Our data-centre customers want a short passive copper cable with an SFP28 plug fixed to each end, to link servers to the switch in the same rack at 25.78 Gb/s each way. Plan on 200,000 cables a year. The two ports can be 400 mm apart on the same rack face. Ports sit side by side at 16.25 mm, so a technician has to release one live plug with a finger, no tools, without touching the next one. The latch should let go below 10 N. Latched, the plug must hold a 90 N straight pull on the cable. It must also take 20 N sideways at its back end and a 30 N yank on the release. Outside the port, keep it under 13 mm tall and 65 mm long, release fully pulled. Ports run dry but up to 70 °C. The switch must be able to read what is plugged in, and the port mustn't leak radio noise.

The port is fixed by SFF-8432 and SFF-8071. The cage is 14 x 8.95 mm inside and the plug body 13.55 x 8.55 mm, stopping 47.5 mm from its nose. The cage's sprung tongue pushes with about 3 N and catches a post 2.65 wide, 2.6 long and 0.65 mm high, whose rear face is 45 mm from the nose. The host connector has 20 contacts at 0.8 mm and a slot 9.4 x 1.3 mm, 6 mm deep. It takes a 1.0 mm card, 9.2 mm wide, with its face 2.25 mm under the latch face and its edge 41.8 ±0.15 mm ahead of the post's rear face. It needs an opening in the plug's nose 10.4 mm long and at least 11.9 mm wide. Pairs are 100 ±10 ohm.

We're a cable-assembly maker. The line is people at benches with simple fixtures, and our toolmaker allows one moving side core per tool at most.

# The design

## What the port fixes, and what it leaves

The standards fix the body, stop, post and card edge. I am free to choose the release, how the housing opens, how the cable is held and how the shield closes. Below, x runs from the nose and z from the head's underside, so the latch face is at z 9.85.

Four loads set the sizes:
- 90 N along the cable, which ends on the post.
- 20 N sideways at the boot's end.
- 30 N on the release, against its stop.
- 3 N from the cage's tongue, which the release must lift 0.65 mm.

The cable is 0.65 m, nose to nose. Two plugs with boots take 2 x 85 mm, two bends of 25 mm radius take 78 mm, and 350 mm runs between them: 598 mm in all.

## Main choices

| Choice | Option | Result |
|---|---|---|
| Release | Post that retracts | The 90 N then passes through a moving part and its pivot |
| | **Fixed post, fork that lifts the tongue** | The 90 N stays in the fixed post; the moving part only lifts the tongue |
| Grip | Lever on the head | Heads 13.8 wide at 16.25 pitch leave 2.45 mm between them, too little for a finger |
| | **Strap to a loop behind the boot** | Pulled from the aisle |
| Housing | One-piece tube | A closed rib of Ø6.0 can't pass over the Ø6.5 braid, so the clamp becomes an extra insert |
| | **Tray and cover** | Both halves close on the braid |
| Cable grip | Clamp on the jacket | PVC creeps at 70 °C, and the squeeze deforms the pairs |
| | **Clamp on a metal sleeve** | The sleeve bears the squeeze |

## Letting go of the latch

The post is cast with the shell. Its root is about 4.6 mm², so 90 N gives 90 / 4.6 = 20 MPa in shear, low for zinc.

Two nylon prongs lie beside the post, 0.05 mm under the latch face. The loop draws the slider back 2.5 mm, and a cam under each prong climbs a 21° ramp in the shell. The fork tilts as it rises, which costs about 0.2 mm of travel, so the lift is 2.3 x tan 21° = 0.9 mm. That puts the tips 0.2 mm above the post. The cams sit under the tips, so the shell takes the tongue's force.

The fork hangs on a leaf 4.3 long, 4.4 wide and 0.65 thick. A 6° bend strains it about 1%.

Two springs return the slider. With 0.2 wire, 1.3 mean diameter and 15 coils, the rate is 70,000 x 0.2⁴ / (8 x 1.3³ x 15) = 0.42 N/mm each. From 8.1 free they are fitted at 6.7 and shortened to 4.2, so the pair gives 1.2 to 3.3 N. Lifting about 4 N (tongue and leaf) up the ramp with friction 0.25 adds 4 x tan 35° = 2.8 N, and the tongue's rub on the tips 0.25 x 3 = 0.8 N. Release comes to about 7 N.

Wings stop the slider forward on the shell. Lugs stop it rearward on two towers of the cover. At 30 N each tower sees 15 N x 6.1 mm over a 1.4 mm³ section, or 65 MPa; cast zinc yields at about 220.

## Closing the housing

Beside the connector opening the shell's wall is only 0.7 mm, with no room for a screw. So the cover's tongue hooks 1.2 mm over a bridge at the nose, and two M1.6 screws hold the head. They stand at x 50, one on each side of the braid clamp, with 3.2 mm of thread engaged.

The slider's tunnel has its own floor and lies outside the shield. It opens to the rear, so one side core forms it.

## Holding the cable and closing the shield

A brass sleeve is crimped 0.1 mm per side into the jacket, and the braid is folded back over it. A rib in each half presses 0.3 mm of braid and foil into a 0.2 mm gap at the sleeve's waist. The sleeve's flange bears on a wall in the housing over about 11 mm², so 90 N gives 8 MPa.

A sprung steel collar closes the gap to the cage. Its fingers span 14.4 mm in a 14 mm opening. It is open over the latch for 6.6 mm, and the fork there is 5.4 wide.

## Card

The card has four layers, with an EEPROM on top for identification. Both 100 ohm pairs run underneath, each over a ground plane. Side notches fit keys in the shell, and four pips on the cover press the card onto the shell's ledges. Resin caps the wire joints. The model has only the card's outline yet, no layers, contacts or chips.

## Pieces and processes

| Piece, per plug | Material | Process | What it asks of the shape |
|---|---|---|---|
| Shell | Zinc, nickel plated | Die cast, drilled, tapped | Draft; one slide, from the rear |
| Cover | Zinc, nickel plated | Die cast, holes cored | Open seats, no slide |
| Paddle card | FR4 | Four-layer board, routed, bevelled | Rounded notch corners |
| Crimp sleeve | Brass C260, nickel plated | Cold headed, pierced, annealed | Small round flange, radius under it |
| Boot | TPE that bonds to PVC | Moulded over the jacket | Slots open along the pull |
| Pull tab | PA6 | Injection moulded | Parting follows the strap |
| Return spring, 2 | Stainless 304 | Coiled | Clear of solid at full stroke |
| EMI collar | Stainless 301, 0.06 mm | Progressive die, multi-slide | Bend radius 0.6 |

Shells, covers and the other single pieces run at 400,000 a year, which carries casting dies and a progressive tool. Bought parts are the twinax cable (two shielded 30 AWG pairs), M1.6 x 5 screws with locking patch, copper foil tape, resin and the card's chips.

## Order of assembly

1. Thread the pull tabs on the cable. Crimp the sleeves, fold back and wrap the braid, mould the boots.
2. Solder the cards, transmit to receive, and cap the joints.
3. Lay card, sleeve and boot in the shell.
4. Slide in the tab with its springs. The cams ride along grooves and click over the ramps' crests.
5. Hook the cover at the nose and swing it shut while a blade holds the springs in. The towers stop 0.5 mm under the tunnel's roof to let the blade pass.
6. Drive two screws, then snap on the collar from the nose. Program both EEPROMs.

## Check against the brief

| Target | Verdict |
|---|---|
| Ports 400 mm apart | Met: 598 mm needed, 650 available |
| Body, stop, post, opening | Met: 13.55 x 8.55, 47.5, 45. Opening not shown: 12.1 wide at the latch face, but draft leaves 11.9 only down to 5.7 mm deep; if the host's connector reaches deeper, it must be widened |
| Card edge 41.8 ±0.15 | Not shown: nominal 41.8, but play at the keys can take 0.1, which leaves 0.05 for casting and routing, so the keys must fit closer |
| 16.25 mm pitch | Not shown: the loop is widest at 15.6, which leaves 0.6 to its neighbour when both lie straight; sway can use that up. The loop also needs a lip for the finger |
| Under 13 tall, 65 long | Met: 11.4 and 57.3, fully pulled; about 61 if the strap pulls straight |
| Release below 10 N | To be tested: about 7 N worked out |
| 90 N pull | To be tested: post and flange have margin; the crimp's hold on the jacket is unproven |
| 20 N sideways | To be tested: 20 x 35 / 7.5 = 93 N on the rear lip of one half, whose stress is still to be worked out |
| 30 N yank | Not shown: the stop holds by its sum, but the loop needs a deeper bar, and the strap's dive, kept bent by the boot, would see 30 x 9.25 / 2 / 0.46 = 300 MPa. It must be shallower or its arms thicker |
| 70 °C, radio noise | To be tested |
| 25.78 Gb/s, 100 ±10 ohm | To be tested |
| Identification | To be tested: the EEPROM has to be read in a port |
| One side core, bench assembly | Met: one side core in the shell's tool, none in the others; the steps above are bench work, with a small press to mould the boots |

Weak spots:
- The strap dives 9.25 mm from the head's roof to below the boot, so a pull bends it against the boot and the loop moves further than the slider. This stays open until the dive is changed.
- The fork clears the post by only 0.2 mm, so ramp and cam must be held closely.
- Wire, solder and resin disturb the impedance at the joints; the card's pads must be tuned for it.
- Nothing seals against liquid.

## A deeper finger loop for the yank

At 30 N the loop's end bar sees 30 x 14 / 12 = 35 N·mm. In a bar 1.5 mm round that is 106 MPa, more than nylon holds: it would bow and might stay bent.

So the whole loop, sides included, is 2.5 deep in its plane and 1.5 thick, with rounded edges. Its section modulus is 1.4 mm³, and 35 / 1.4 = 25 MPa. A fingertip at mid-bar makes it 30 x 14 / 8 / 1.4 = 38 MPa; moist PA6 yields at about 45, and lower when hot, so the bar must grow deeper toward the rear. The sides bend no more than the end bar, and their pull adds 15 / 3.6 = 4 MPa. At release force the stress is about a quarter of that.

The sides take their depth from the inside, so the loop stays 15.6 wide. That leaves an opening about 10 mm long and 10 mm at its widest. It narrows toward the strap, so a round fingertip goes in only up to about 8 mm across. An adult's is about 15, so the end bar needs a raised lip that a finger can hook.

design.py (build123d, millimetres) builds the pieces and their assembly, and ends with product, the parts list, where each made piece names the folder of its shop programs. Its other words: bodies: what moves as one, the first standing still; joins: how the copies of a body hold; joints: a tree, each at 0 in the pose drawn; flexible: thin and springy; stops: copies that meet at the end of a range; followers: pushed along until they touch; springs: their two ends; cables: drawn only; order: each copy with the way it comes from, and how far; show: about six seconds of the product at work; stands: false if it is held, hung or bolted down; mounted: what a wall, door or bench holds; set: formed after fitting; limbs: a latch, tab or flap that bends as part of its piece; yearly: how many are made in a year; spec: the ratings, loads, sizes and flows of such a product; tools: tool points with their payload.

FILE: design.py
"""SFP28 passive copper cable: two like plugs, latch side up. A plug's x runs from its nose to its cable."""
from math import cos, radians, sin, tan

from build123d import *


# Faces that meet the cage: SFF-8432
BODY_W, BODY_H, STOP = 13.55, 8.55, 47.5
OPENING_L, OPENING_W = 10.4, 12.1
POST_X, POST_L, POST_W, POST_H = 45, 2.6, 2.65, 0.65
BACK = 1.3
FACE = BACK + BODY_H  # the latch side

# Shell
EDGE_R, CORNER_R, DRAFT, SIDE_DRAFT = 0.4, 0.3, 1, 0.5
PLAY, CLEAR, RUN = 0.05, 0.1, 0.2  # gaps: at seats, at located pieces, and where nylon slides
HEAD_L, HEAD_W, HEAD_H, ROOF_T, PLATE_T, COVER_T = 10, 13.8, 11.4, 0.75, 1.25, 0.8
END, ROOF, CEILING, RIM = STOP + HEAD_L, HEAD_H - ROOF_T, FACE - PLATE_T, BACK + COVER_T
NOSE_H, NOSE_L, NOSE_RELIEF, LEAD_IN = 5.6, 4.3, 0.4, 0.3
BRIDGE_L, LIP_L, LIP, SHELF = 2.4, 1, 3.4, 2.5
BAFFLE_X, BAFFLE_T, BAFFLE_H, LEDGE_Y, WINDOW_W = 11.2, 1, 0.3, 4.6, 7
INSIDE_W, CHAMBER_W, CROSS_WALL_W, HEAD_WALL = 12, 12.5, 12.6, 0.8
LATCH_PAD_X, LATCH_PAD = 38.8, 7.3  # the plate is thicker under the latch
TUNNEL_W, BED, GROOVE = 12.1, 9, 8.65  # the slider's tunnel lies outside the shield; its grooves let the cams in
RAMP_ANGLE, RAMP_BACK, SADDLE_W, SADDLE_Z = 21, 0.6, 6.3, 7

# Cover and screws
TONGUE_X, TONGUE_END, TONGUE_W, TONGUE_TOP, NOTCH_END = 1.2, 5.5, 10.2, 3.6, 7.5
COVER_X, COVER_INSIDE_W, RAIL_GAP = 2.8, 11.8, 9.8
LABEL_X, LABEL_L, LABEL_W, LABEL_DEPTH = 10, 21, 10.5, 0.1
DECK = 3.5  # behind the card the cover is solid up to here, where the screws draw it against the shell
PIP_XS, PIP, PIP_BITE = (13, 27.5), 0.5, 0.04  # pips that press the card onto its ledges
TOWER_X, TOWER_TOP = 55.9, ROOF - 0.5  # the blade that holds the springs in while the cover shuts passes over the towers
SCREW_X, SCREW_Y, SCREW_SEAT, SCREW_CLEAR_D = 50, 4.6, 1.7, 1.8  # on both sides of the braid's clamp
SCREW_D, SCREW_PITCH, SCREW_L, SCREW_HEAD_D, SCREW_HEAD_H = 1.6, 0.35, 5, 2.8, 0.8  # JCIS 10-70
TAP_DRILL, TAP_DEPTH, HOLE_DEPTH = 1.25, 3.8, 4.4
SCREWS = [(SCREW_X, SCREW_Y), (SCREW_X, -SCREW_Y)]

# Paddle card; its tongue meets the 20-way connector of SFF-8071
CARD_X, CARD_T, CARD_TONGUE_L, CARD_TONGUE_W, CARD_BEVEL, CARD_W = 3.2, 1, 6.3, 9.2, 0.3, 11.6
CARD_TOP = FACE - 2.25
CARD_Z = CARD_TOP - CARD_T
CARD_END, KEY_X, KEY_L, KEY_Y, ROUTER_R = 30, 22, 2, 5, 0.5

# Cable, crimp sleeve and boot
AXIS, CABLE_D = 5, 5
CORE_D, PAIR_W, PAIR_H, PAIR_Y, WIRE_PITCH, WIRE_D, WIRE_L = 3.6, 2.3, 1, 1.35, 0.75, 0.25, 2.4  # 30 AWG
DRAIN_Y, PLUS_Y, MINUS_Y = PAIR_Y - WIRE_PITCH, PAIR_Y, PAIR_Y + WIRE_PITCH
CAP_X, CAP_L, CAP_W, CAP_H = 26.8, 4.5, 7, 1.3
JACKET_X, FLANGE_D, FLANGE_T = 48.4, 6.4, 0.5
SLEEVE_D, SLEEVE_BORE, SLEEVE_L, SLEEVE_R = 5.9, 5.1, 3.7, 0.2
CRIMP_D, CRIMP_BORE, CRIMP_L, CRIMP_RAMP = 5.6, 4.8, 2, 0.4  # it sinks 0.1 into the jacket and leaves the core round
SLEEVE_END = JACKET_X + SLEEVE_L
SLEEVE_PLACE = Location((SLEEVE_END, 0, AXIS), (0, -90, 0))
BRAID_T, BRAID_SQUEEZE, RIB_W, FLARE = 0.3, 0.1, 1, 4  # a rib in each half presses braid and foil into the sleeve's waist
BORE, RIB_D = SLEEVE_D + 2 * BRAID_T, CRIMP_D + 2 * (BRAID_T - BRAID_SQUEEZE)
ROOT_X, ROOT_L, ROOT_W, ROOT_H, ROOT_R, NECK_D = 53.1, 1.8, 9, 5.6, 1, BORE + CLEAR  # the boot's flange and neck in the head
BOOT_X, BOOT_END, BOOT_D, BOOT_END_D, BOOT_CROWN, DIMPLE_X, DIMPLE_D = END + 0.3, 85, 8, 6.8, 0.1, 82.5, 0.8
SLOT_X, SLOT_PITCH, SLOT_W, SLOTS, WEB = 62, 3.3, 1.2, 6, 2

# Pull tab: fork, slider, strap and loop
PRONG_X, PRONG_Y, PRONG_W, CROTCH_X, SHOULDER_X, FORK_W, FORK_T, STEP_H = 42.9, 2.1, 1.2, 45.4, 47.6, 6.6, 0.65, 0.25
TIP_L, TIP_TOP, SLIDER_TOP, FORK_UNDER = 1.2, FACE - PLAY, ROOF - RUN, BED + PLAY
FORK_TOP, PIT_W = FORK_UNDER + FORK_T, PRONG_W + 0.3
STROKE, FORK_BEND, CAM_Z, HEEL_X, CAM_L = 2.5, 6, BED - 1, PRONG_X + 0.5, 1.7  # the tips rise 0.2 past the post
LEAF_X, LEAF_ROOT, LEAF_W = 48, 52.3, 4.4  # the spring that carries the fork
SLIDER_W, RUNNER_W, RUNNER_Z, LUG_W = 6.8, 0.9, BED + CLEAR, 8.7
WING_X, WING_T, WING_W, WING_BEVEL = STOP + HEAD_WALL, 0.9, TUNNEL_W - 2 * RUN, 0.6
STRAP_X, STRAP_T, STRAP_W, STRAP_FRONT_W, ARM_X, ARM_END, NECK_X, NECK_W = 58.5, 0.8, 13.5, 10, 67, 77.5, 89.5, 5.4
STRAP_HIGH, STRAP_LOW, DIVE_X, DIVE_END, DIVE_R = SLIDER_TOP - STRAP_T / 2, 0.8, 66.3, 75.5, 10
EYE_X, EYE_L, EYE_W = 61.5, 18, 9.2
LOOP_X, HIP_X, LOOP_END, HIP_Y, LOOP_Y, LOOP_CUP, LOOP_R = 87.7, 94.5, 101, 5.9, 6.8, 16, 2
LOOP_DEPTH, LOOP_T = 2.5, 1.5  # deep in its plane, for the yank

# Return springs
SPRING_D, SPRING_WIRE, SPRING_COILS, SPRING_FREE = 1.5, 0.2, 15, 8.1
SPRING_X, SPRING_END, SPRING_Y, SPRING_Z = WING_X + WING_T, TOWER_X, (LUG_W + TUNNEL_W) / 4, (BED + ROOF) / 2
SPRINGS = [(SPRING_Y, SPRING_Z), (-SPRING_Y, SPRING_Z)]

# EMI collar; its fingers span 14.4, for the cage of SFF-8432
COLLAR_X, BAND_L, COLLAR_T, COLLAR_R, FLAP_Y, RECESS = 38.4, 5.6, 0.06, 0.6, 3.3, 0.03
SEAT_W, SEAT_BOTTOM, SEAT_TOP = BODY_W - 2 * RECESS, BACK + RECESS, FACE - RECESS
FINGER_W, FLAP_FINGER_W, FINGER_PITCH, FINGER_ANGLE, SIDE_FINGERS = 2.1, 2.7, 2.45, 10, 3
BACK_FINGERS = 5
FINGER_RUNS = (0.3, 2.4, 0.6)  # flat, rising, falling
BARB_X, BARB_Y, BARB_W, BARB_ROOT, BARB_L, BARB_ANGLE, LANCE = 42, 4.9, 1.2, 0.2, 2.4, 15, 0.2
PORT_X, PORT_W = 42.7, 0.6  # a small window in each upper corner

# Where the second plug and the cable lie
PLUG_B = (32.5, -30, 0)
RUN_X, BIGHT_X, BIGHT_R = 250, 292, 28  # the bight that makes the cable 0.65 m long

UP = (Align.CENTER, Align.CENTER, Align.MIN)


def lean(height, angle=DRAFT):
    """How far a sloping wall leans over that height."""
    return height * tan(radians(angle))


def pad(x0, x1, width, z0, z1, y=0, radius=0, draft=DRAFT, mode=Mode.ADD):
    """A drafted block that narrows from z0 to z1, with a radius on its far long edges; given y, one on each side."""
    with BuildPart() as block:
        with BuildSketch(Plane((0, 0, z0), (1, 0, 0), (0, 0, z1 - z0))):
            with Locations(*[((x0 + x1) / 2, side) for side in {y, -y}]):
                Rectangle(x1 - x0, width)
        extrude(amount=abs(z1 - z0), taper=draft)
        if radius:
            fillet(block.edges().filter_by(Axis.X).group_by(Axis.Z)[-1 if z1 > z0 else 0], radius)
    add(block.part, mode=mode)


def cut_across(points, width, y=0):
    """Cuts a side profile (x, z) across the plug; given y, on each side."""
    with BuildSketch(*[Plane.XZ.offset(side) for side in {y, -y}]) as profile:
        Polygon(*points, align=None)
    extrude(profile.sketch, width / 2, both=True, mode=Mode.SUBTRACT)


def cut_cable_seats(way):
    """Cuts one half's flared seats for braid, sleeve, jacket and boot: way is 1 for the shell and -1 for the cover"""
    for x0, x1, d in ((JACKET_X - BRAID_T - CLEAR, SCREW_X - RIB_W / 2, BORE), (JACKET_X, SLEEVE_END, RIB_D), (SCREW_X + RIB_W / 2, SLEEVE_END + CLEAR, BORE),
                      (SLEEVE_END - 1, ROOT_X + 1, CABLE_D + CLEAR), (ROOT_X - CLEAR, END + 1, BORE)):
        with BuildPart() as seat:
            with BuildSketch(Plane((STOP, 0, AXIS), (0, -way, 0), (1, 0, 0))):
                Circle(d / 2)
                Trapezoid(d + 2 * lean(BORE, FLARE), BORE, 90 + FLARE, align=(Align.CENTER, Align.MIN))
            extrude(amount=HEAD_L + 1)
            pad(x0 - lean(BORE), x1 + lean(BORE), HEAD_W, AXIS - way * BORE, AXIS + way * BORE, mode=Mode.INTERSECT)
        add(seat.part, mode=Mode.SUBTRACT)
    pad(ROOT_X - CLEAR, ROOT_X + ROOT_L + CLEAR, ROOT_W + 2 * RUN, DECK, AXIS + way * (ROOT_H / 2 + PLAY), radius=ROOT_R, mode=Mode.SUBTRACT)


def tunnel(length=HEAD_L + 1):
    """The slider's room, which widens toward the rear. Beside the fork's window a wall is left, which stops the wings"""
    wider = lean(length, SIDE_DRAFT)
    with BuildPart() as room:
        for y, width, floor, top in ((0, TUNNEL_W, BED, ROOF), (PRONG_Y, PIT_W, GROOVE, FACE), (-PRONG_Y, PIT_W, GROOVE, FACE)):
            with BuildSketch(Plane.YZ.offset(STOP + length)):
                with Locations((y, (floor + top) / 2)):
                    RectangleRounded(width + 2 * wider, top - floor + 2 * wider, wider + (CLEAR if y else RUN))
            extrude(amount=-length, taper=SIDE_DRAFT)
        with Locations((STOP, 0, BED)):
            with GridLocations(0, WINDOW_W + HEAD_W, 1, 2):
                Box(2 * HEAD_WALL, HEAD_W, HEAD_H, mode=Mode.SUBTRACT)
    return room.part


def make_shell(drilled=True):
    tip, crest, rear = POST_X - POST_L, HEEL_X + (BED - CAM_Z) / tan(radians(RAMP_ANGLE)), TOWER_X - lean(RUNNER_Z) - CLEAR
    with BuildPart() as shell:
        # Body with its rounded nose, seat of the collar, latch land and head
        pad(0, COLLAR_X - PLAY, BODY_W, BACK, FACE, draft=SIDE_DRAFT)
        fillet(shell.edges().filter_by(Axis.X).group_by(Axis.Z)[-1] + shell.faces().sort_by(Axis.X)[0].edges().group_by(Axis.Z)[1], EDGE_R)
        pad(COLLAR_X - 1, STOP + 1, SEAT_W, BACK, SEAT_TOP, radius=COLLAR_R, draft=SIDE_DRAFT)
        pad(COLLAR_X - 1, STOP + 1, 2 * (FLAP_Y - PLAY), CEILING, FACE)
        pad(STOP, END, HEAD_W, 0, HEAD_H, draft=SIDE_DRAFT)
        chamfer(shell.edges().filter_by(Axis.X).group_by(Axis.Z)[-1], EDGE_R)
        fillet(shell.edges().group_by(Axis.Z)[-1].sort_by(Axis.X)[0], CORNER_R)
        # Slopes and lead-in at the nose; the rim that the cover lies on
        cut_across([(0, NOSE_H), (NOSE_L, FACE - NOSE_RELIEF), (OPENING_L, FACE), (0, FACE)], HEAD_W)
        cut_across([(0, 0), (STOP + PLAY, 0), (STOP + lean(RIM, SIDE_DRAFT), RIM), (BRIDGE_L, RIM), (BRIDGE_L, BACK), (LIP_L, BACK), (0, BACK + LEAD_IN)], HEAD_W)
        # Opening for the host's connector, with the bridge left across it
        for x, floor in ((-1, LIP), (LIP_L, SHELF), (BRIDGE_L, RIM)):
            pad(x - lean(FACE - RIM), OPENING_L, OPENING_W, FACE, floor, mode=Mode.SUBTRACT)
        # Channel, room for the cover in the head, and the seats that close round the cable
        pad(OPENING_L - lean(FACE - RIM), LATCH_PAD_X, INSIDE_W, RIM, CEILING, radius=EDGE_R, mode=Mode.SUBTRACT)
        pad(LATCH_PAD_X - 1, JACKET_X - BRAID_T + CLEAR, INSIDE_W, RIM, LATCH_PAD, radius=EDGE_R, mode=Mode.SUBTRACT)
        pad(STOP - 1, END + 1, CHAMBER_W, 0, RIM, mode=Mode.SUBTRACT)
        pad(STOP + RUN, END + 1, CHAMBER_W, 0, DECK, mode=Mode.SUBTRACT)
        cut_cable_seats(1)
        # Tunnel for the slider; the cover's towers rise into it beside the boot's saddle
        add(tunnel(), mode=Mode.SUBTRACT)
        pad(rear, END + 1, CHAMBER_W, 0, SADDLE_Z, mode=Mode.SUBTRACT)
        pad(rear, END + 1, (CHAMBER_W - SADDLE_W) / 2, 0, BED, y=(CHAMBER_W + SADDLE_W) / 4, mode=Mode.SUBTRACT)
        # Baffle, ledges and keys for the card
        pad(BAFFLE_X, CARD_END, CROSS_WALL_W, CEILING, CARD_TOP)
        pad(BAFFLE_X + BAFFLE_T, CARD_END + 1, 2 * LEDGE_Y, CARD_TOP, CEILING, radius=CORNER_R, mode=Mode.SUBTRACT)
        pad(OPENING_L, CARD_END, 2 * LEDGE_Y, CARD_TOP, CEILING - BAFFLE_H, mode=Mode.SUBTRACT)
        pad(KEY_X - KEY_L / 2 + CLEAR, KEY_X + KEY_L / 2 - CLEAR, 1, CARD_TOP, CARD_Z + 0.1, y=KEY_Y + 0.8)
        # Tapped holes
        if drilled:
            with Locations(*[Plane((x, y, DECK), z_dir=(0, 0, -1)) for x, y in SCREWS]):
                CounterBoreHole(TAP_DRILL / 2, SCREW_D / 2, TAP_DEPTH, HOLE_DEPTH)
        # Latch post with its lead-in
        with BuildSketch(Plane.XY.offset(FACE)):
            half = [(tip, CORNER_R), (POST_X - EDGE_R, POST_W / 2), (POST_X, POST_W / 2)]
            Polygon(*[(x, -y) for x, y in half], *half[::-1], align=None)
        extrude(amount=POST_H)
        cut_across([(tip, FACE), (tip + POST_L / 2, FACE + POST_H), (tip, FACE + POST_H)], POST_W)
        # Bed of the fork. Each cam comes in along its groove, rides over the crest and drops to the foot of its ramp
        pad(CROTCH_X - RUN, STOP + RUN, 2 * PRONG_Y, FACE, BED, mode=Mode.SUBTRACT)
        pad(SHOULDER_X - 2 * RUN, STOP + RUN, WINDOW_W, FACE, BED, draft=0, mode=Mode.SUBTRACT)
        cut_across([(PRONG_X - RUN, FACE), (PRONG_X - 0.15, CAM_Z), (HEEL_X, CAM_Z), (crest, BED), (crest + RAMP_BACK, GROOVE), (STOP, GROOVE), (STOP, FACE)], PIT_W, y=PRONG_Y)
        # Pockets for the collar's barbs
        pad(BARB_X - BARB_L, BARB_X, BARB_W + LANCE, FACE, FACE - 0.8, y=BARB_Y, mode=Mode.SUBTRACT)
    return shell.part


def make_cover():
    head_w = CHAMBER_W - 0.3
    with BuildPart() as cover:
        # Plate, with the seat of the collar, the floor of the head and the label's recess
        pad(COVER_X, STOP + 1, COVER_INSIDE_W, RIM, SEAT_BOTTOM)
        pad(COVER_X, NOTCH_END + 1, COVER_INSIDE_W, RIM, BACK)
        pad(NOTCH_END, COLLAR_X - PLAY, BODY_W, RIM, BACK, radius=EDGE_R)
        pad(COLLAR_X - 1, STOP - PLAY, SEAT_W, RIM, SEAT_BOTTOM, radius=COLLAR_R)
        pad(STOP, END - PLAY, head_w, RIM, 0)
        pad(LABEL_X, LABEL_X + LABEL_L, LABEL_W, BACK, BACK + LABEL_DEPTH, mode=Mode.SUBTRACT)
        # Tongue that hooks over the bridge
        pad(COVER_X, TONGUE_END, TONGUE_W, RIM, SHELF + PLAY)
        pad(TONGUE_X, TONGUE_END, TONGUE_W, SHELF + PLAY, TONGUE_TOP, radius=EDGE_R)
        # Rails under the card with their pips, and the baffle between them
        pad(OPENING_L + 0.2, CARD_END, COVER_INSIDE_W, RIM, CARD_Z - CLEAR)
        pad(OPENING_L - 1, CARD_END + 1, RAIL_GAP, CARD_Z, RIM, radius=EDGE_R, mode=Mode.SUBTRACT)
        for x in PIP_XS:
            pad(x, x + PIP, PIP, CARD_Z - CLEAR, CARD_Z + PIP_BITE, y=(RAIL_GAP + CARD_W) / 4, draft=30)
        pad(BAFFLE_X, BAFFLE_X + BAFFLE_T, RAIL_GAP + 1, RIM, CARD_Z - 2 * BAFFLE_H)
        # Deck, and the rear wall: the boot's seat parts it into two towers, which bear the springs and end the slider's stroke
        pad(CARD_END - 1, STOP + 1, COVER_INSIDE_W, RIM, DECK)
        pad(STOP + 2 * RUN, END - PLAY, head_w, RIM, DECK)
        pad(TOWER_X - lean(RUNNER_Z - RIM), END - PLAY, head_w, RIM, TOWER_TOP)
        cut_cable_seats(-1)
        # Screw holes; the heads lie in notches
        with BuildSketch():
            with Locations(*[(x, y * 1.5) for x, y in SCREWS]):
                SlotOverall(SCREW_Y + SCREW_HEAD_D + RUN, SCREW_HEAD_D + RUN, rotation=90)
        extrude(amount=SCREW_SEAT, taper=DRAFT, mode=Mode.SUBTRACT)
        with Locations(*SCREWS):
            Hole(SCREW_CLEAR_D / 2)
    return cover.part


def make_screw():
    # Pan head with a cross recess, z = 0 under it
    with BuildPart() as screw:
        Cylinder(SCREW_HEAD_D / 2, SCREW_HEAD_H, align=UP)
        fillet(screw.edges().sort_by(Axis.Z)[-1], EDGE_R)
        Cylinder(SCREW_D / 2, SCREW_L, align=(Align.CENTER, Align.CENTER, Align.MAX))
        chamfer(screw.edges().sort_by(Axis.Z)[0], SCREW_PITCH / 2)
        with Locations((0, 0, SCREW_HEAD_H)):
            with PolarLocations(0, 2, angular_range=180):
                Box(SCREW_D, 0.4, 1.2, mode=Mode.SUBTRACT)
    return screw.part


def card_outline():
    shoulder = CARD_X + CARD_TONGUE_L
    with BuildSketch() as outline:
        with Locations((CARD_X, 0)):
            Rectangle(CARD_TONGUE_L, CARD_TONGUE_W, align=(Align.MIN, Align.CENTER))
        with Locations((shoulder, 0)):
            Rectangle(CARD_END - shoulder, CARD_W, align=(Align.MIN, Align.CENTER))
        with Locations((KEY_X, KEY_Y + KEY_L / 2), (KEY_X, -KEY_Y - KEY_L / 2)):
            RectangleRounded(KEY_L, KEY_L, ROUTER_R, mode=Mode.SUBTRACT)
        fillet(outline.vertices().group_by(Axis.X)[1].sort_by(Axis.Y)[1:3], ROUTER_R)
    return outline.sketch


def make_card():
    with BuildPart() as card:
        extrude(card_outline(), CARD_T)
        chamfer(card.edges().filter_by(Axis.Y).group_by(Axis.X)[0], CARD_BEVEL)
    return card.part


def waist(d, crimped_d):
    """The line (r, z) that the crimp leaves in a face of the sleeve, or of the braid on it."""
    start, end = SLEEVE_END - SCREW_X - CRIMP_L / 2, SLEEVE_END - SCREW_X + CRIMP_L / 2
    return [(d / 2, start), (crimped_d / 2, start + CRIMP_RAMP), (crimped_d / 2, end - CRIMP_RAMP), (d / 2, end)]


def make_sleeve(crimped=True):
    # It lies under the braid and bears the clamp, so that the pairs don't; along z, its flange on z = 0
    outside, inside = (waist(SLEEVE_D, CRIMP_D), waist(SLEEVE_BORE, CRIMP_BORE)) if crimped else ([], [])
    with BuildPart() as sleeve:
        with BuildSketch(Plane.XZ) as section:
            Polygon((SLEEVE_BORE / 2, 0), (FLANGE_D / 2, 0), (FLANGE_D / 2, FLANGE_T), (SLEEVE_D / 2, FLANGE_T), *outside,
                    (SLEEVE_D / 2, SLEEVE_L), (SLEEVE_BORE / 2, SLEEVE_L), *inside[::-1], align=None)
            fillet(section.vertices().sort_by_distance((SLEEVE_D / 2, FLANGE_T, 0))[0], SLEEVE_R)
        revolve()
    return sleeve.part


def make_braid():
    # The braid comes out of the jacket, is folded back over the sleeve and wound with foil; drawn as the ribs squeeze it
    tail, fold = FLANGE_T + SLEEVE_R, SLEEVE_L + BRAID_T
    with BuildPart() as braid:
        with BuildSketch(Plane.XZ) as section:
            Polygon((CORE_D / 2, SLEEVE_L), (SLEEVE_D / 2, SLEEVE_L), *waist(SLEEVE_D, CRIMP_D)[::-1], (SLEEVE_D / 2, tail),
                    (BORE / 2, tail), *waist(BORE, RIB_D + PLAY), (BORE / 2, fold), (CORE_D / 2, fold), align=None)
            fillet(section.vertices().sort_by_distance((BORE / 2, fold, 0))[0], BRAID_T)
        revolve()
    return braid.part

def make_cable_end():
    # The stripped end of the twinax. Its pairs lie one on the other in the jacket, and spread to the card with their wires and drains
    strip, wire_z = CARD_END + 0.2, CARD_Z - WIRE_D / 2
    with BuildPart() as end:
        with BuildSketch(Plane.YZ.offset(JACKET_X)):
            with Locations((0, AXIS)):
                Circle(CABLE_D / 2)
        extrude(amount=BOOT_END + 1 - JACKET_X)
        add(SLEEVE_PLACE * make_sleeve(), mode=Mode.SUBTRACT)
        for side in (1, -1):
            level = AXIS + side * (PAIR_H / 2 + PLAY)
            for x, y, z in ((strip, side * PAIR_Y, wire_z), ((strip + JACKET_X) / 2, side * PAIR_Y, level), (JACKET_X, 0, level)):
                with BuildSketch(Plane.YZ.offset(x)):
                    with Locations((y, z)):
                        SlotOverall(PAIR_W, PAIR_H)
            loft(ruled=True)
            with BuildSketch(Plane.YZ.offset(strip)):
                with Locations(*[(side * y, wire_z) for y in (DRAIN_Y, PLUS_Y, MINUS_Y)]):
                    Circle(WIRE_D / 2)
            extrude(amount=-WIRE_L)
    return end.part


def make_cap():
    # Resin over the wire joints
    with BuildPart() as cap:
        with Locations((CAP_X, 0, CARD_Z)):
            Box(CAP_L, CAP_W, CAP_H, align=(Align.MIN, Align.CENTER, Align.MAX))
        fillet(cap.edges().group_by(Axis.Z)[0] + cap.edges().filter_by(Axis.Z), 1)
        add(make_cable_end(), mode=Mode.SUBTRACT)
    return cap.part


def make_boot(bored=True):
    with BuildPart() as boot:
        with BuildSketch(Plane.XY.offset(AXIS)) as section:
            with BuildLine():
                Polyline((BOOT_X, BOOT_D / 2), (BOOT_X, NECK_D / 2), (ROOT_X, NECK_D / 2), (ROOT_X, 0), (BOOT_END, 0), (BOOT_END, BOOT_END_D / 2))
                SagittaArc((BOOT_X, BOOT_D / 2), (BOOT_END, BOOT_END_D / 2), BOOT_CROWN)
            make_face()
            fillet(section.vertices().group_by(Axis.X)[-1].sort_by(Axis.Y)[-1], EDGE_R)
        revolve(axis=Axis((0, 0, AXIS), (1, 0, 0)))
        # Flange that shell and cover shut in; it keeps the boot from sliding and turning
        with BuildSketch(Plane.YZ.offset(ROOT_X)):
            with Locations((0, AXIS)):
                RectangleRounded(ROOT_W, ROOT_H, ROOT_R)
        extrude(amount=ROOT_L)
        # Slots, in turn from the sides and from above and below
        for n in range(SLOTS):
            with Locations(Location((SLOT_X + n * SLOT_PITCH, 0, AXIS), (90 * n, 0, 0))):
                with GridLocations(0, WEB + BOOT_D, 1, 2):
                    Box(SLOT_W, BOOT_D, BOOT_D, mode=Mode.SUBTRACT)
        with Locations((DIMPLE_X, 0, AXIS + BOOT_END_D / 2 - 0.15)):
            Cylinder(DIMPLE_D / 2, 1, align=UP, mode=Mode.SUBTRACT)
        if bored:
            with Locations(SLEEVE_PLACE):
                Cylinder(CABLE_D / 2, 2 * BOOT_END, mode=Mode.SUBTRACT)
    return boot.part


def strap_line():
    """The middle of the strap, seen from the side: it dives from the head's roof to below the boot."""
    with BuildLine() as line:
        FilletPolyline((LEAF_ROOT, STRAP_HIGH), (DIVE_X, STRAP_HIGH), (DIVE_END, STRAP_LOW), (NECK_X, STRAP_LOW), radius=DIVE_R)
    return line.line


def make_loop():
    """Three-cornered finger loop, cupped round the cable: one half lies in a tilted plane, and the other mirrors it."""
    corners = ((LOOP_END, -1), (LOOP_END, LOOP_Y), (HIP_X, HIP_Y), (LOOP_X, 1), (LOOP_X, -1))
    with BuildPart() as loop:
        with BuildLine():
            path = FilletPolyline(*[(x, y, STRAP_LOW + lean(y, LOOP_CUP)) for x, y in corners], radius=LOOP_R)
        with BuildSketch(Plane(path @ 0, x_dir=(1, 0, 0), z_dir=path % 0)):
            RectangleRounded(LOOP_DEPTH, LOOP_T, EDGE_R)
        sweep()
        Box(3 * LOOP_END, 2 * HEAD_W, 2 * HEAD_W, align=(Align.CENTER, Align.MIN, Align.CENTER), mode=Mode.INTERSECT)
        mirror(about=Plane.XZ)
    return loop.part


def make_tab():
    inner, outer, edge, lug_x = PRONG_Y - PRONG_W / 2, PRONG_Y + PRONG_W / 2, SLIDER_W / 2, TOWER_X - STROKE
    with BuildPart() as tab:
        # Side profile of cams, fork, leaf and strap
        with BuildSketch(Plane.XZ):
            trace(strap_line().edges(), STRAP_T)
            Polygon((PRONG_X, TIP_TOP), (PRONG_X, CAM_Z + LEAD_IN), (PRONG_X + LEAD_IN, CAM_Z), (HEEL_X, CAM_Z), (HEEL_X + CAM_L, FORK_UNDER), (STOP, FORK_UNDER),
                    (LEAF_X, FORK_UNDER + STEP_H), (LEAF_ROOT, SLIDER_TOP - FORK_T), (LEAF_ROOT, SLIDER_TOP), (LEAF_X, FORK_TOP + STEP_H), (SHOULDER_X, FORK_TOP + STEP_H),
                    (SHOULDER_X - STEP_H, FORK_TOP), (PRONG_X + TIP_L, FORK_TOP), (PRONG_X + TIP_L - RUN, TIP_TOP), align=None)
        extrude(amount=STRAP_W, both=True)
        # Their outline, with the eye that the boot passes through
        with BuildSketch():
            with BuildLine():
                Polyline((CROTCH_X, 0), (CROTCH_X, inner), (PRONG_X, inner), (PRONG_X, outer), (SHOULDER_X, outer), (SHOULDER_X, FORK_W / 2), (LEAF_X, FORK_W / 2),
                         (LEAF_X + (FORK_W - LEAF_W) / 2, LEAF_W / 2), (LEAF_ROOT, LEAF_W / 2), (LEAF_ROOT, edge), (STRAP_X, edge), (STRAP_X, STRAP_FRONT_W / 2))
                arm = Line((ARM_X, STRAP_W / 2), (ARM_END, STRAP_W / 2))
                TangentArc(arm @ 0, (STRAP_X, STRAP_FRONT_W / 2), tangent=(-1, 0))
                taper = Spline(arm @ 1, (NECK_X, NECK_W / 2), tangents=[(1, 0), (1, 0)])
                Line(taper @ 1, (NECK_X, 0))
                mirror(about=Plane.XZ)
            make_face()
            with Locations((EYE_X + EYE_L / 2, 0)):
                SlotOverall(EYE_L, EYE_W, mode=Mode.SUBTRACT)
        extrude(amount=HEAD_H, mode=Mode.INTERSECT)
        # On each side a wing for the spring, an arm that guides it and ends as the stop lug, and a runner
        with BuildSketch(Plane.XY.offset(RUNNER_Z)):
            Polygon((WING_X, WING_W / 2), (WING_X, edge + WING_BEVEL), (WING_X + WING_BEVEL, edge), (LEAF_ROOT, edge), (LEAF_ROOT, edge - RUNNER_W), (END, edge - RUNNER_W),
                    (END, edge), (lug_x, edge), (lug_x, LUG_W / 2), (SPRING_X, LUG_W / 2), (SPRING_X, WING_W / 2), align=None)
            mirror(about=Plane.XZ)
        extrude(amount=SLIDER_TOP - RUNNER_Z)
        add(make_loop())
    return tab.part


def make_spring():
    with BuildPart() as spring:
        with BuildSketch():
            Circle(SPRING_D / 2)
            Circle(SPRING_D / 2 - SPRING_WIRE, mode=Mode.SUBTRACT)
        extrude(amount=SPRING_END - SPRING_X)
    return spring.part


def bent_strip(runs, angles, width):
    """A tongue of the collar's strip: runs along its middle, each at its angle from x toward z."""
    points = [Vector(0, 0)]
    for run, angle in zip(runs, angles):
        points.append(points[-1] + Vector(run * cos(radians(angle)), run * sin(radians(angle))))
    with BuildPart() as strip:
        with BuildSketch(Plane.XZ):
            with BuildLine():
                FilletPolyline(*points, radius=COLLAR_R + COLLAR_T / 2)
            trace(line_width=COLLAR_T)
        extrude(amount=width / 2, both=True)
    return strip.part


def make_collar():
    side, top, bottom, root = (SEAT_W + COLLAR_T) / 2, SEAT_TOP + COLLAR_T / 2, SEAT_BOTTOM - COLLAR_T / 2, COLLAR_X + BAND_L
    finger, flap_finger = (bent_strip(FINGER_RUNS, (0, FINGER_ANGLE, -FINGER_ANGLE), w) for w in (FINGER_W, FLAP_FINGER_W))
    barb = bent_strip((BARB_ROOT, BARB_L), (0, -BARB_ANGLE), BARB_W)
    with BuildPart() as collar:
        # Band, open over the latch
        with BuildSketch(Plane.YZ.offset(COLLAR_X)):
            with BuildLine():
                FilletPolyline((FLAP_Y, top), (side, top), (side, bottom), (-side, bottom), (-side, top), (-FLAP_Y, top), radius=COLLAR_R + COLLAR_T / 2)
            trace(line_width=COLLAR_T)
        extrude(amount=BAND_L)
        with Locations(Location((root, 0, bottom), (180, 0, 0))):
            with GridLocations(0, FINGER_PITCH, 1, BACK_FINGERS):
                add(finger)
        # On each side: fingers, and a flap with its finger, barb and window
        for s in (1, -1):
            with Locations(Location((root, s * side, (top + bottom) / 2), (-90 * s, 0, 0))):
                with GridLocations(0, FINGER_PITCH, 1, SIDE_FINGERS):
                    add(finger)
            with Locations((root, s * (FLAP_Y + FLAP_FINGER_W / 2), top)):
                add(flap_finger)
            with Locations(Location((BARB_X + BARB_ROOT, s * BARB_Y, top), (0, 0, 180))):
                Box(BARB_ROOT + BARB_L + LANCE, BARB_W + 2 * LANCE, 1, align=(Align.MIN, Align.CENTER, Align.CENTER), mode=Mode.SUBTRACT)
                add(barb)
            with Locations((PORT_X, s * side, top)):
                Box(PORT_W, 2 * COLLAR_R + COLLAR_T, 2 * COLLAR_R + COLLAR_T, mode=Mode.SUBTRACT)
    return collar.part


if __name__ == "__main__":
    shell, cover, screw, card, cable_end, cap = make_shell(), make_cover(), make_screw(), make_card(), make_cable_end(), make_cap()
    sleeve, braid, boot, tab, spring, collar = make_sleeve(), make_braid(), make_boot(), make_tab(), make_spring(), make_collar()
    plugs = [Location(), Location(PLUG_B)]
    assembly = Compound(children=[
        *[plug * shell for plug in plugs],  # Shell
        *[plug * cover for plug in plugs],  # Cover
        *[plug * Location((x, y, SCREW_SEAT), (180, 0, 0)) * screw for plug in plugs for x, y in SCREWS],  # Cover screw
        *[plug * Pos(0, 0, CARD_Z) * card for plug in plugs],  # Paddle card
        *[plug * cable_end for plug in plugs],  # Cable end
        *[plug * cap for plug in plugs],  # Joint cap
        *[plug * SLEEVE_PLACE * sleeve for plug in plugs],  # Crimp sleeve
        *[plug * SLEEVE_PLACE * braid for plug in plugs],  # Braid wrap
        *[plug * boot for plug in plugs],  # Boot
        *[plug * tab for plug in plugs],  # Pull tab
        *[plug * Location((SPRING_X, y, z), (0, 90, 0)) * spring for plug in plugs for y, z in SPRINGS],  # Return spring
        *[plug * collar for plug in plugs],  # EMI spring collar
    ])


def on(n, x, y, z):
    """A point of plug 1 or 2."""
    return list(Vector(x, y, z) + Vector(PLUG_B) * (n - 1))


def both(piece, n):
    """The two copies of a piece in plug 1 or 2."""
    return [f"{piece}-{2 * n - 1}", f"{piece}-{2 * n}"]


def lead(n, way):
    """The cable from a boot down to the floor and out to the bight."""
    floor = CABLE_D / 2
    points = [on(n, BOOT_END, 0, AXIS), on(n, LOOP_END + 25, 0, floor), [RUN_X, PLUG_B[1] * (n - 1), floor], [BIGHT_X, PLUG_B[1] / 2 + way * BIGHT_R, floor]]
    return [["frame", point, [way, 0, 0]] for point in points]


def steps(n):
    """How one plug goes together. The cover hooks in at the nose and swings shut, while a blade holds the springs in."""
    return [
        {"put": [f"Cable end-{n}"]},
        {"put": [f"Crimp sleeve-{n}"], "from": [1, 0, 0], "travel": 40},  # it goes on over the cut end, before the pairs are spread
        {"put": [f"Braid wrap-{n}"], "in_place": "wound"},
        {"put": [f"Boot-{n}"], "from": [1, 0, 0], "travel": 35},
        {"put": [f"Paddle card-{n}"], "from": [0, 0, 1], "travel": 10},
        {"put": [f"Joint cap-{n}"], "in_place": "poured"},
        {"put": [f"Shell-{n}"], "from": [0, 0, 1], "travel": 15},
        # The tab was threaded on the cable at the start. Its springs are laid in as it enters the tunnel; its cams ride along the grooves and click over the crests.
        {"group": f"slider {n}", "steps": [{"put": [f"Pull tab-{n}"]}, {"put": both("Return spring", n), "from": [0, 0, 1], "travel": 5}]},
        {"put": [f"@slider {n}"], "from": [1, 0, 0], "travel": 45},
        {"put": [f"Cover-{n}"], "turn": {"at": on(n, BRIDGE_L, 0, SHELF), "axis": [0, 1, 0], "angle": 12}, "path": [[2, 0, -0.4], [0, 0, -12]]},
        {"put": both("Cover screw", n), "from": [0, 0, -1], "travel": 8},
        {"put": [f"EMI spring collar-{n}"], "from": [-1, 0, 0], "travel": 50},
    ]


ENDS, JACKET = (1, 2), "#3c3c3e rubber"
product = {
    "name": "SFP28 passive copper direct attach cable",
    "yearly": 200000,
    "pieces": {
        "Shell": {"folder": "shell", "material": "zinc", "finish": "nickel"},
        "Cover": {"folder": "cover", "material": "zinc", "finish": "nickel"},
        "Cover screw": {"bought": "micro screw M1.6 x 5, pan head 2.8, cross recess, JCIS 10-70, with locking patch", "material": "steel", "finish": "nickel", "grams": 0.1,
                        "threads": [{"male": True, "d": SCREW_D, "pitch": SCREW_PITCH, "from": [0, 0, 0], "to": [0, 0, -SCREW_L]}]},
        "Paddle card": {"folder": "card", "material": "FR4", "finish": "green"},
        "Crimp sleeve": {"folder": "sleeve", "material": "brass C260", "finish": "nickel", "set": True},
        "Boot": {"folder": "boot", "material": "TPE", "finish": JACKET},
        "Pull tab": {"folder": "tab", "material": "PA6", "finish": "#2f74c8 plastic", "flexible": True},
        "Return spring": {"folder": "spring", "material": "stainless steel 304", "finish": "stainless steel"},
        "EMI spring collar": {"folder": "collar", "material": "stainless spring steel 301", "finish": "stainless steel", "flexible": True},
        "Cable end": {"bought": "twinax cable, 2 shielded pairs of 30 AWG, 100 ohm, braid and PVC jacket", "material": "PVC", "finish": JACKET, "grams": 1.5},
        "Braid wrap": {"bought": "copper foil tape, wound over the cable's folded-back braid", "material": "copper", "finish": "copper", "grams": 0.1},
        "Joint cap": {"bought": "UV-curing resin", "material": "resin", "finish": "#d8c070 plastic", "grams": 0.04},
    },
    "bodies": {"frame": [], **{f"tab {n}": [f"Pull tab-{n}"] for n in ENDS}},
    "joins": [join for n in ENDS for join in (
        [f"Crimp sleeve-{n}", f"Cable end-{n}", "crimp"],  # the screws then clamp braid, sleeve and boot between shell and cover
        [f"Boot-{n}", f"Cable end-{n}", "overmould"],
        [f"Cable end-{n}", f"Paddle card-{n}", "solder"],
        [f"Joint cap-{n}", f"Paddle card-{n}", "glue"],
        [f"EMI spring collar-{n}", f"Shell-{n}", "snap"])],
    # Pulling a tab runs its fork up the shell's ramps, and the prongs lift the cage's tongue off the post.
    "joints": [{"name": f"release {n}", "type": "slide", "on": "frame", "moves": f"tab {n}", "at": on(n, WING_X, 0, SPRING_Z), "axis": [1, 0, 0], "range": [0, STROKE]} for n in ENDS],
    "stops": [{"joint": f"release {n}", "at": at, "between": [f"Pull tab-{n}", f"{piece}-{n}"]} for n in ENDS for at, piece in ((0, "Shell"), (STROKE, "Cover"))],
    "limbs": [{"name": f"fork {n}", "of": f"Pull tab-{n}", "box": [[PRONG_X - PLAY, -FORK_W / 2 - PLAY, CAM_Z - PLAY], [LEAF_ROOT - PLAY, FORK_W / 2 + PLAY, ROOF]],
               "at": on(n, LEAF_ROOT, 0, STRAP_HIGH), "axis": [0, 1, 0], "range": [0, FORK_BEND]} for n in ENDS],
    "followers": [{"joint": f"fork {n}", "between": [f"fork {n}", f"Shell-{n}"], "toward": -1} for n in ENDS],
    "springs": [{"copy": copy, "from": [f"tab {n}", on(n, SPRING_X, y, z)], "to": ["frame", on(n, SPRING_END, y, z)]}
                for n in ENDS for copy, (y, z) in zip(both("Return spring", n), SPRINGS)],
    # The bight brings each card's transmit pair to the other's receive side.
    "cables": [{"d": CABLE_D, "finish": JACKET, "through": [*lead(1, 1), ["frame", [BIGHT_X + BIGHT_R, PLUG_B[1] / 2, CABLE_D / 2], [0, -1, 0]], *lead(2, -1)[::-1]]}],
    "order": [{"group": "plug 1", "steps": steps(1)}, {"put": ["@plug 1"]}, {"group": "plug 2", "steps": steps(2)}, {"put": ["@plug 2"], "from": [0, 0, 1], "travel": 20}],
    "show": [{"move": {f"release {n}": to}, "seconds": 1.5} for n in ENDS for to in (STROKE, 0)],
    "stands": False,  # in service each plug hangs in its cage
    "mounted": ["Shell-1", "Shell-2"],
    "spec": {"mates": [[f"Shell-{n}", "SFP module"] for n in ENDS],
             "swap": {"pull": [1, 0, 0], "grip": "Pull tab-1", "release": "release 1", "tools": False},
             "volts": 3.3, "watts": 0.1,
             "work": [{"drive": "release 1", "by": "finger", "out": "fork 1", "travel": 5, "newtons": 30}],  # N mm: 3 N of the cage's tongue on the prongs
             # The rated pull on the cable, a tug toward each half, and a finger against the tab's stop
             "loads": [{"on": "Crimp sleeve-1", "newtons": 90, "way": [1, 0, 0]}, *[{"on": "Boot-1", "newtons": 20, "way": [0, 0, way], "at": [BOOT_END, 0, AXIS]} for way in (1, -1)], {"joint": "release 1", "newtons": 30}]},
}
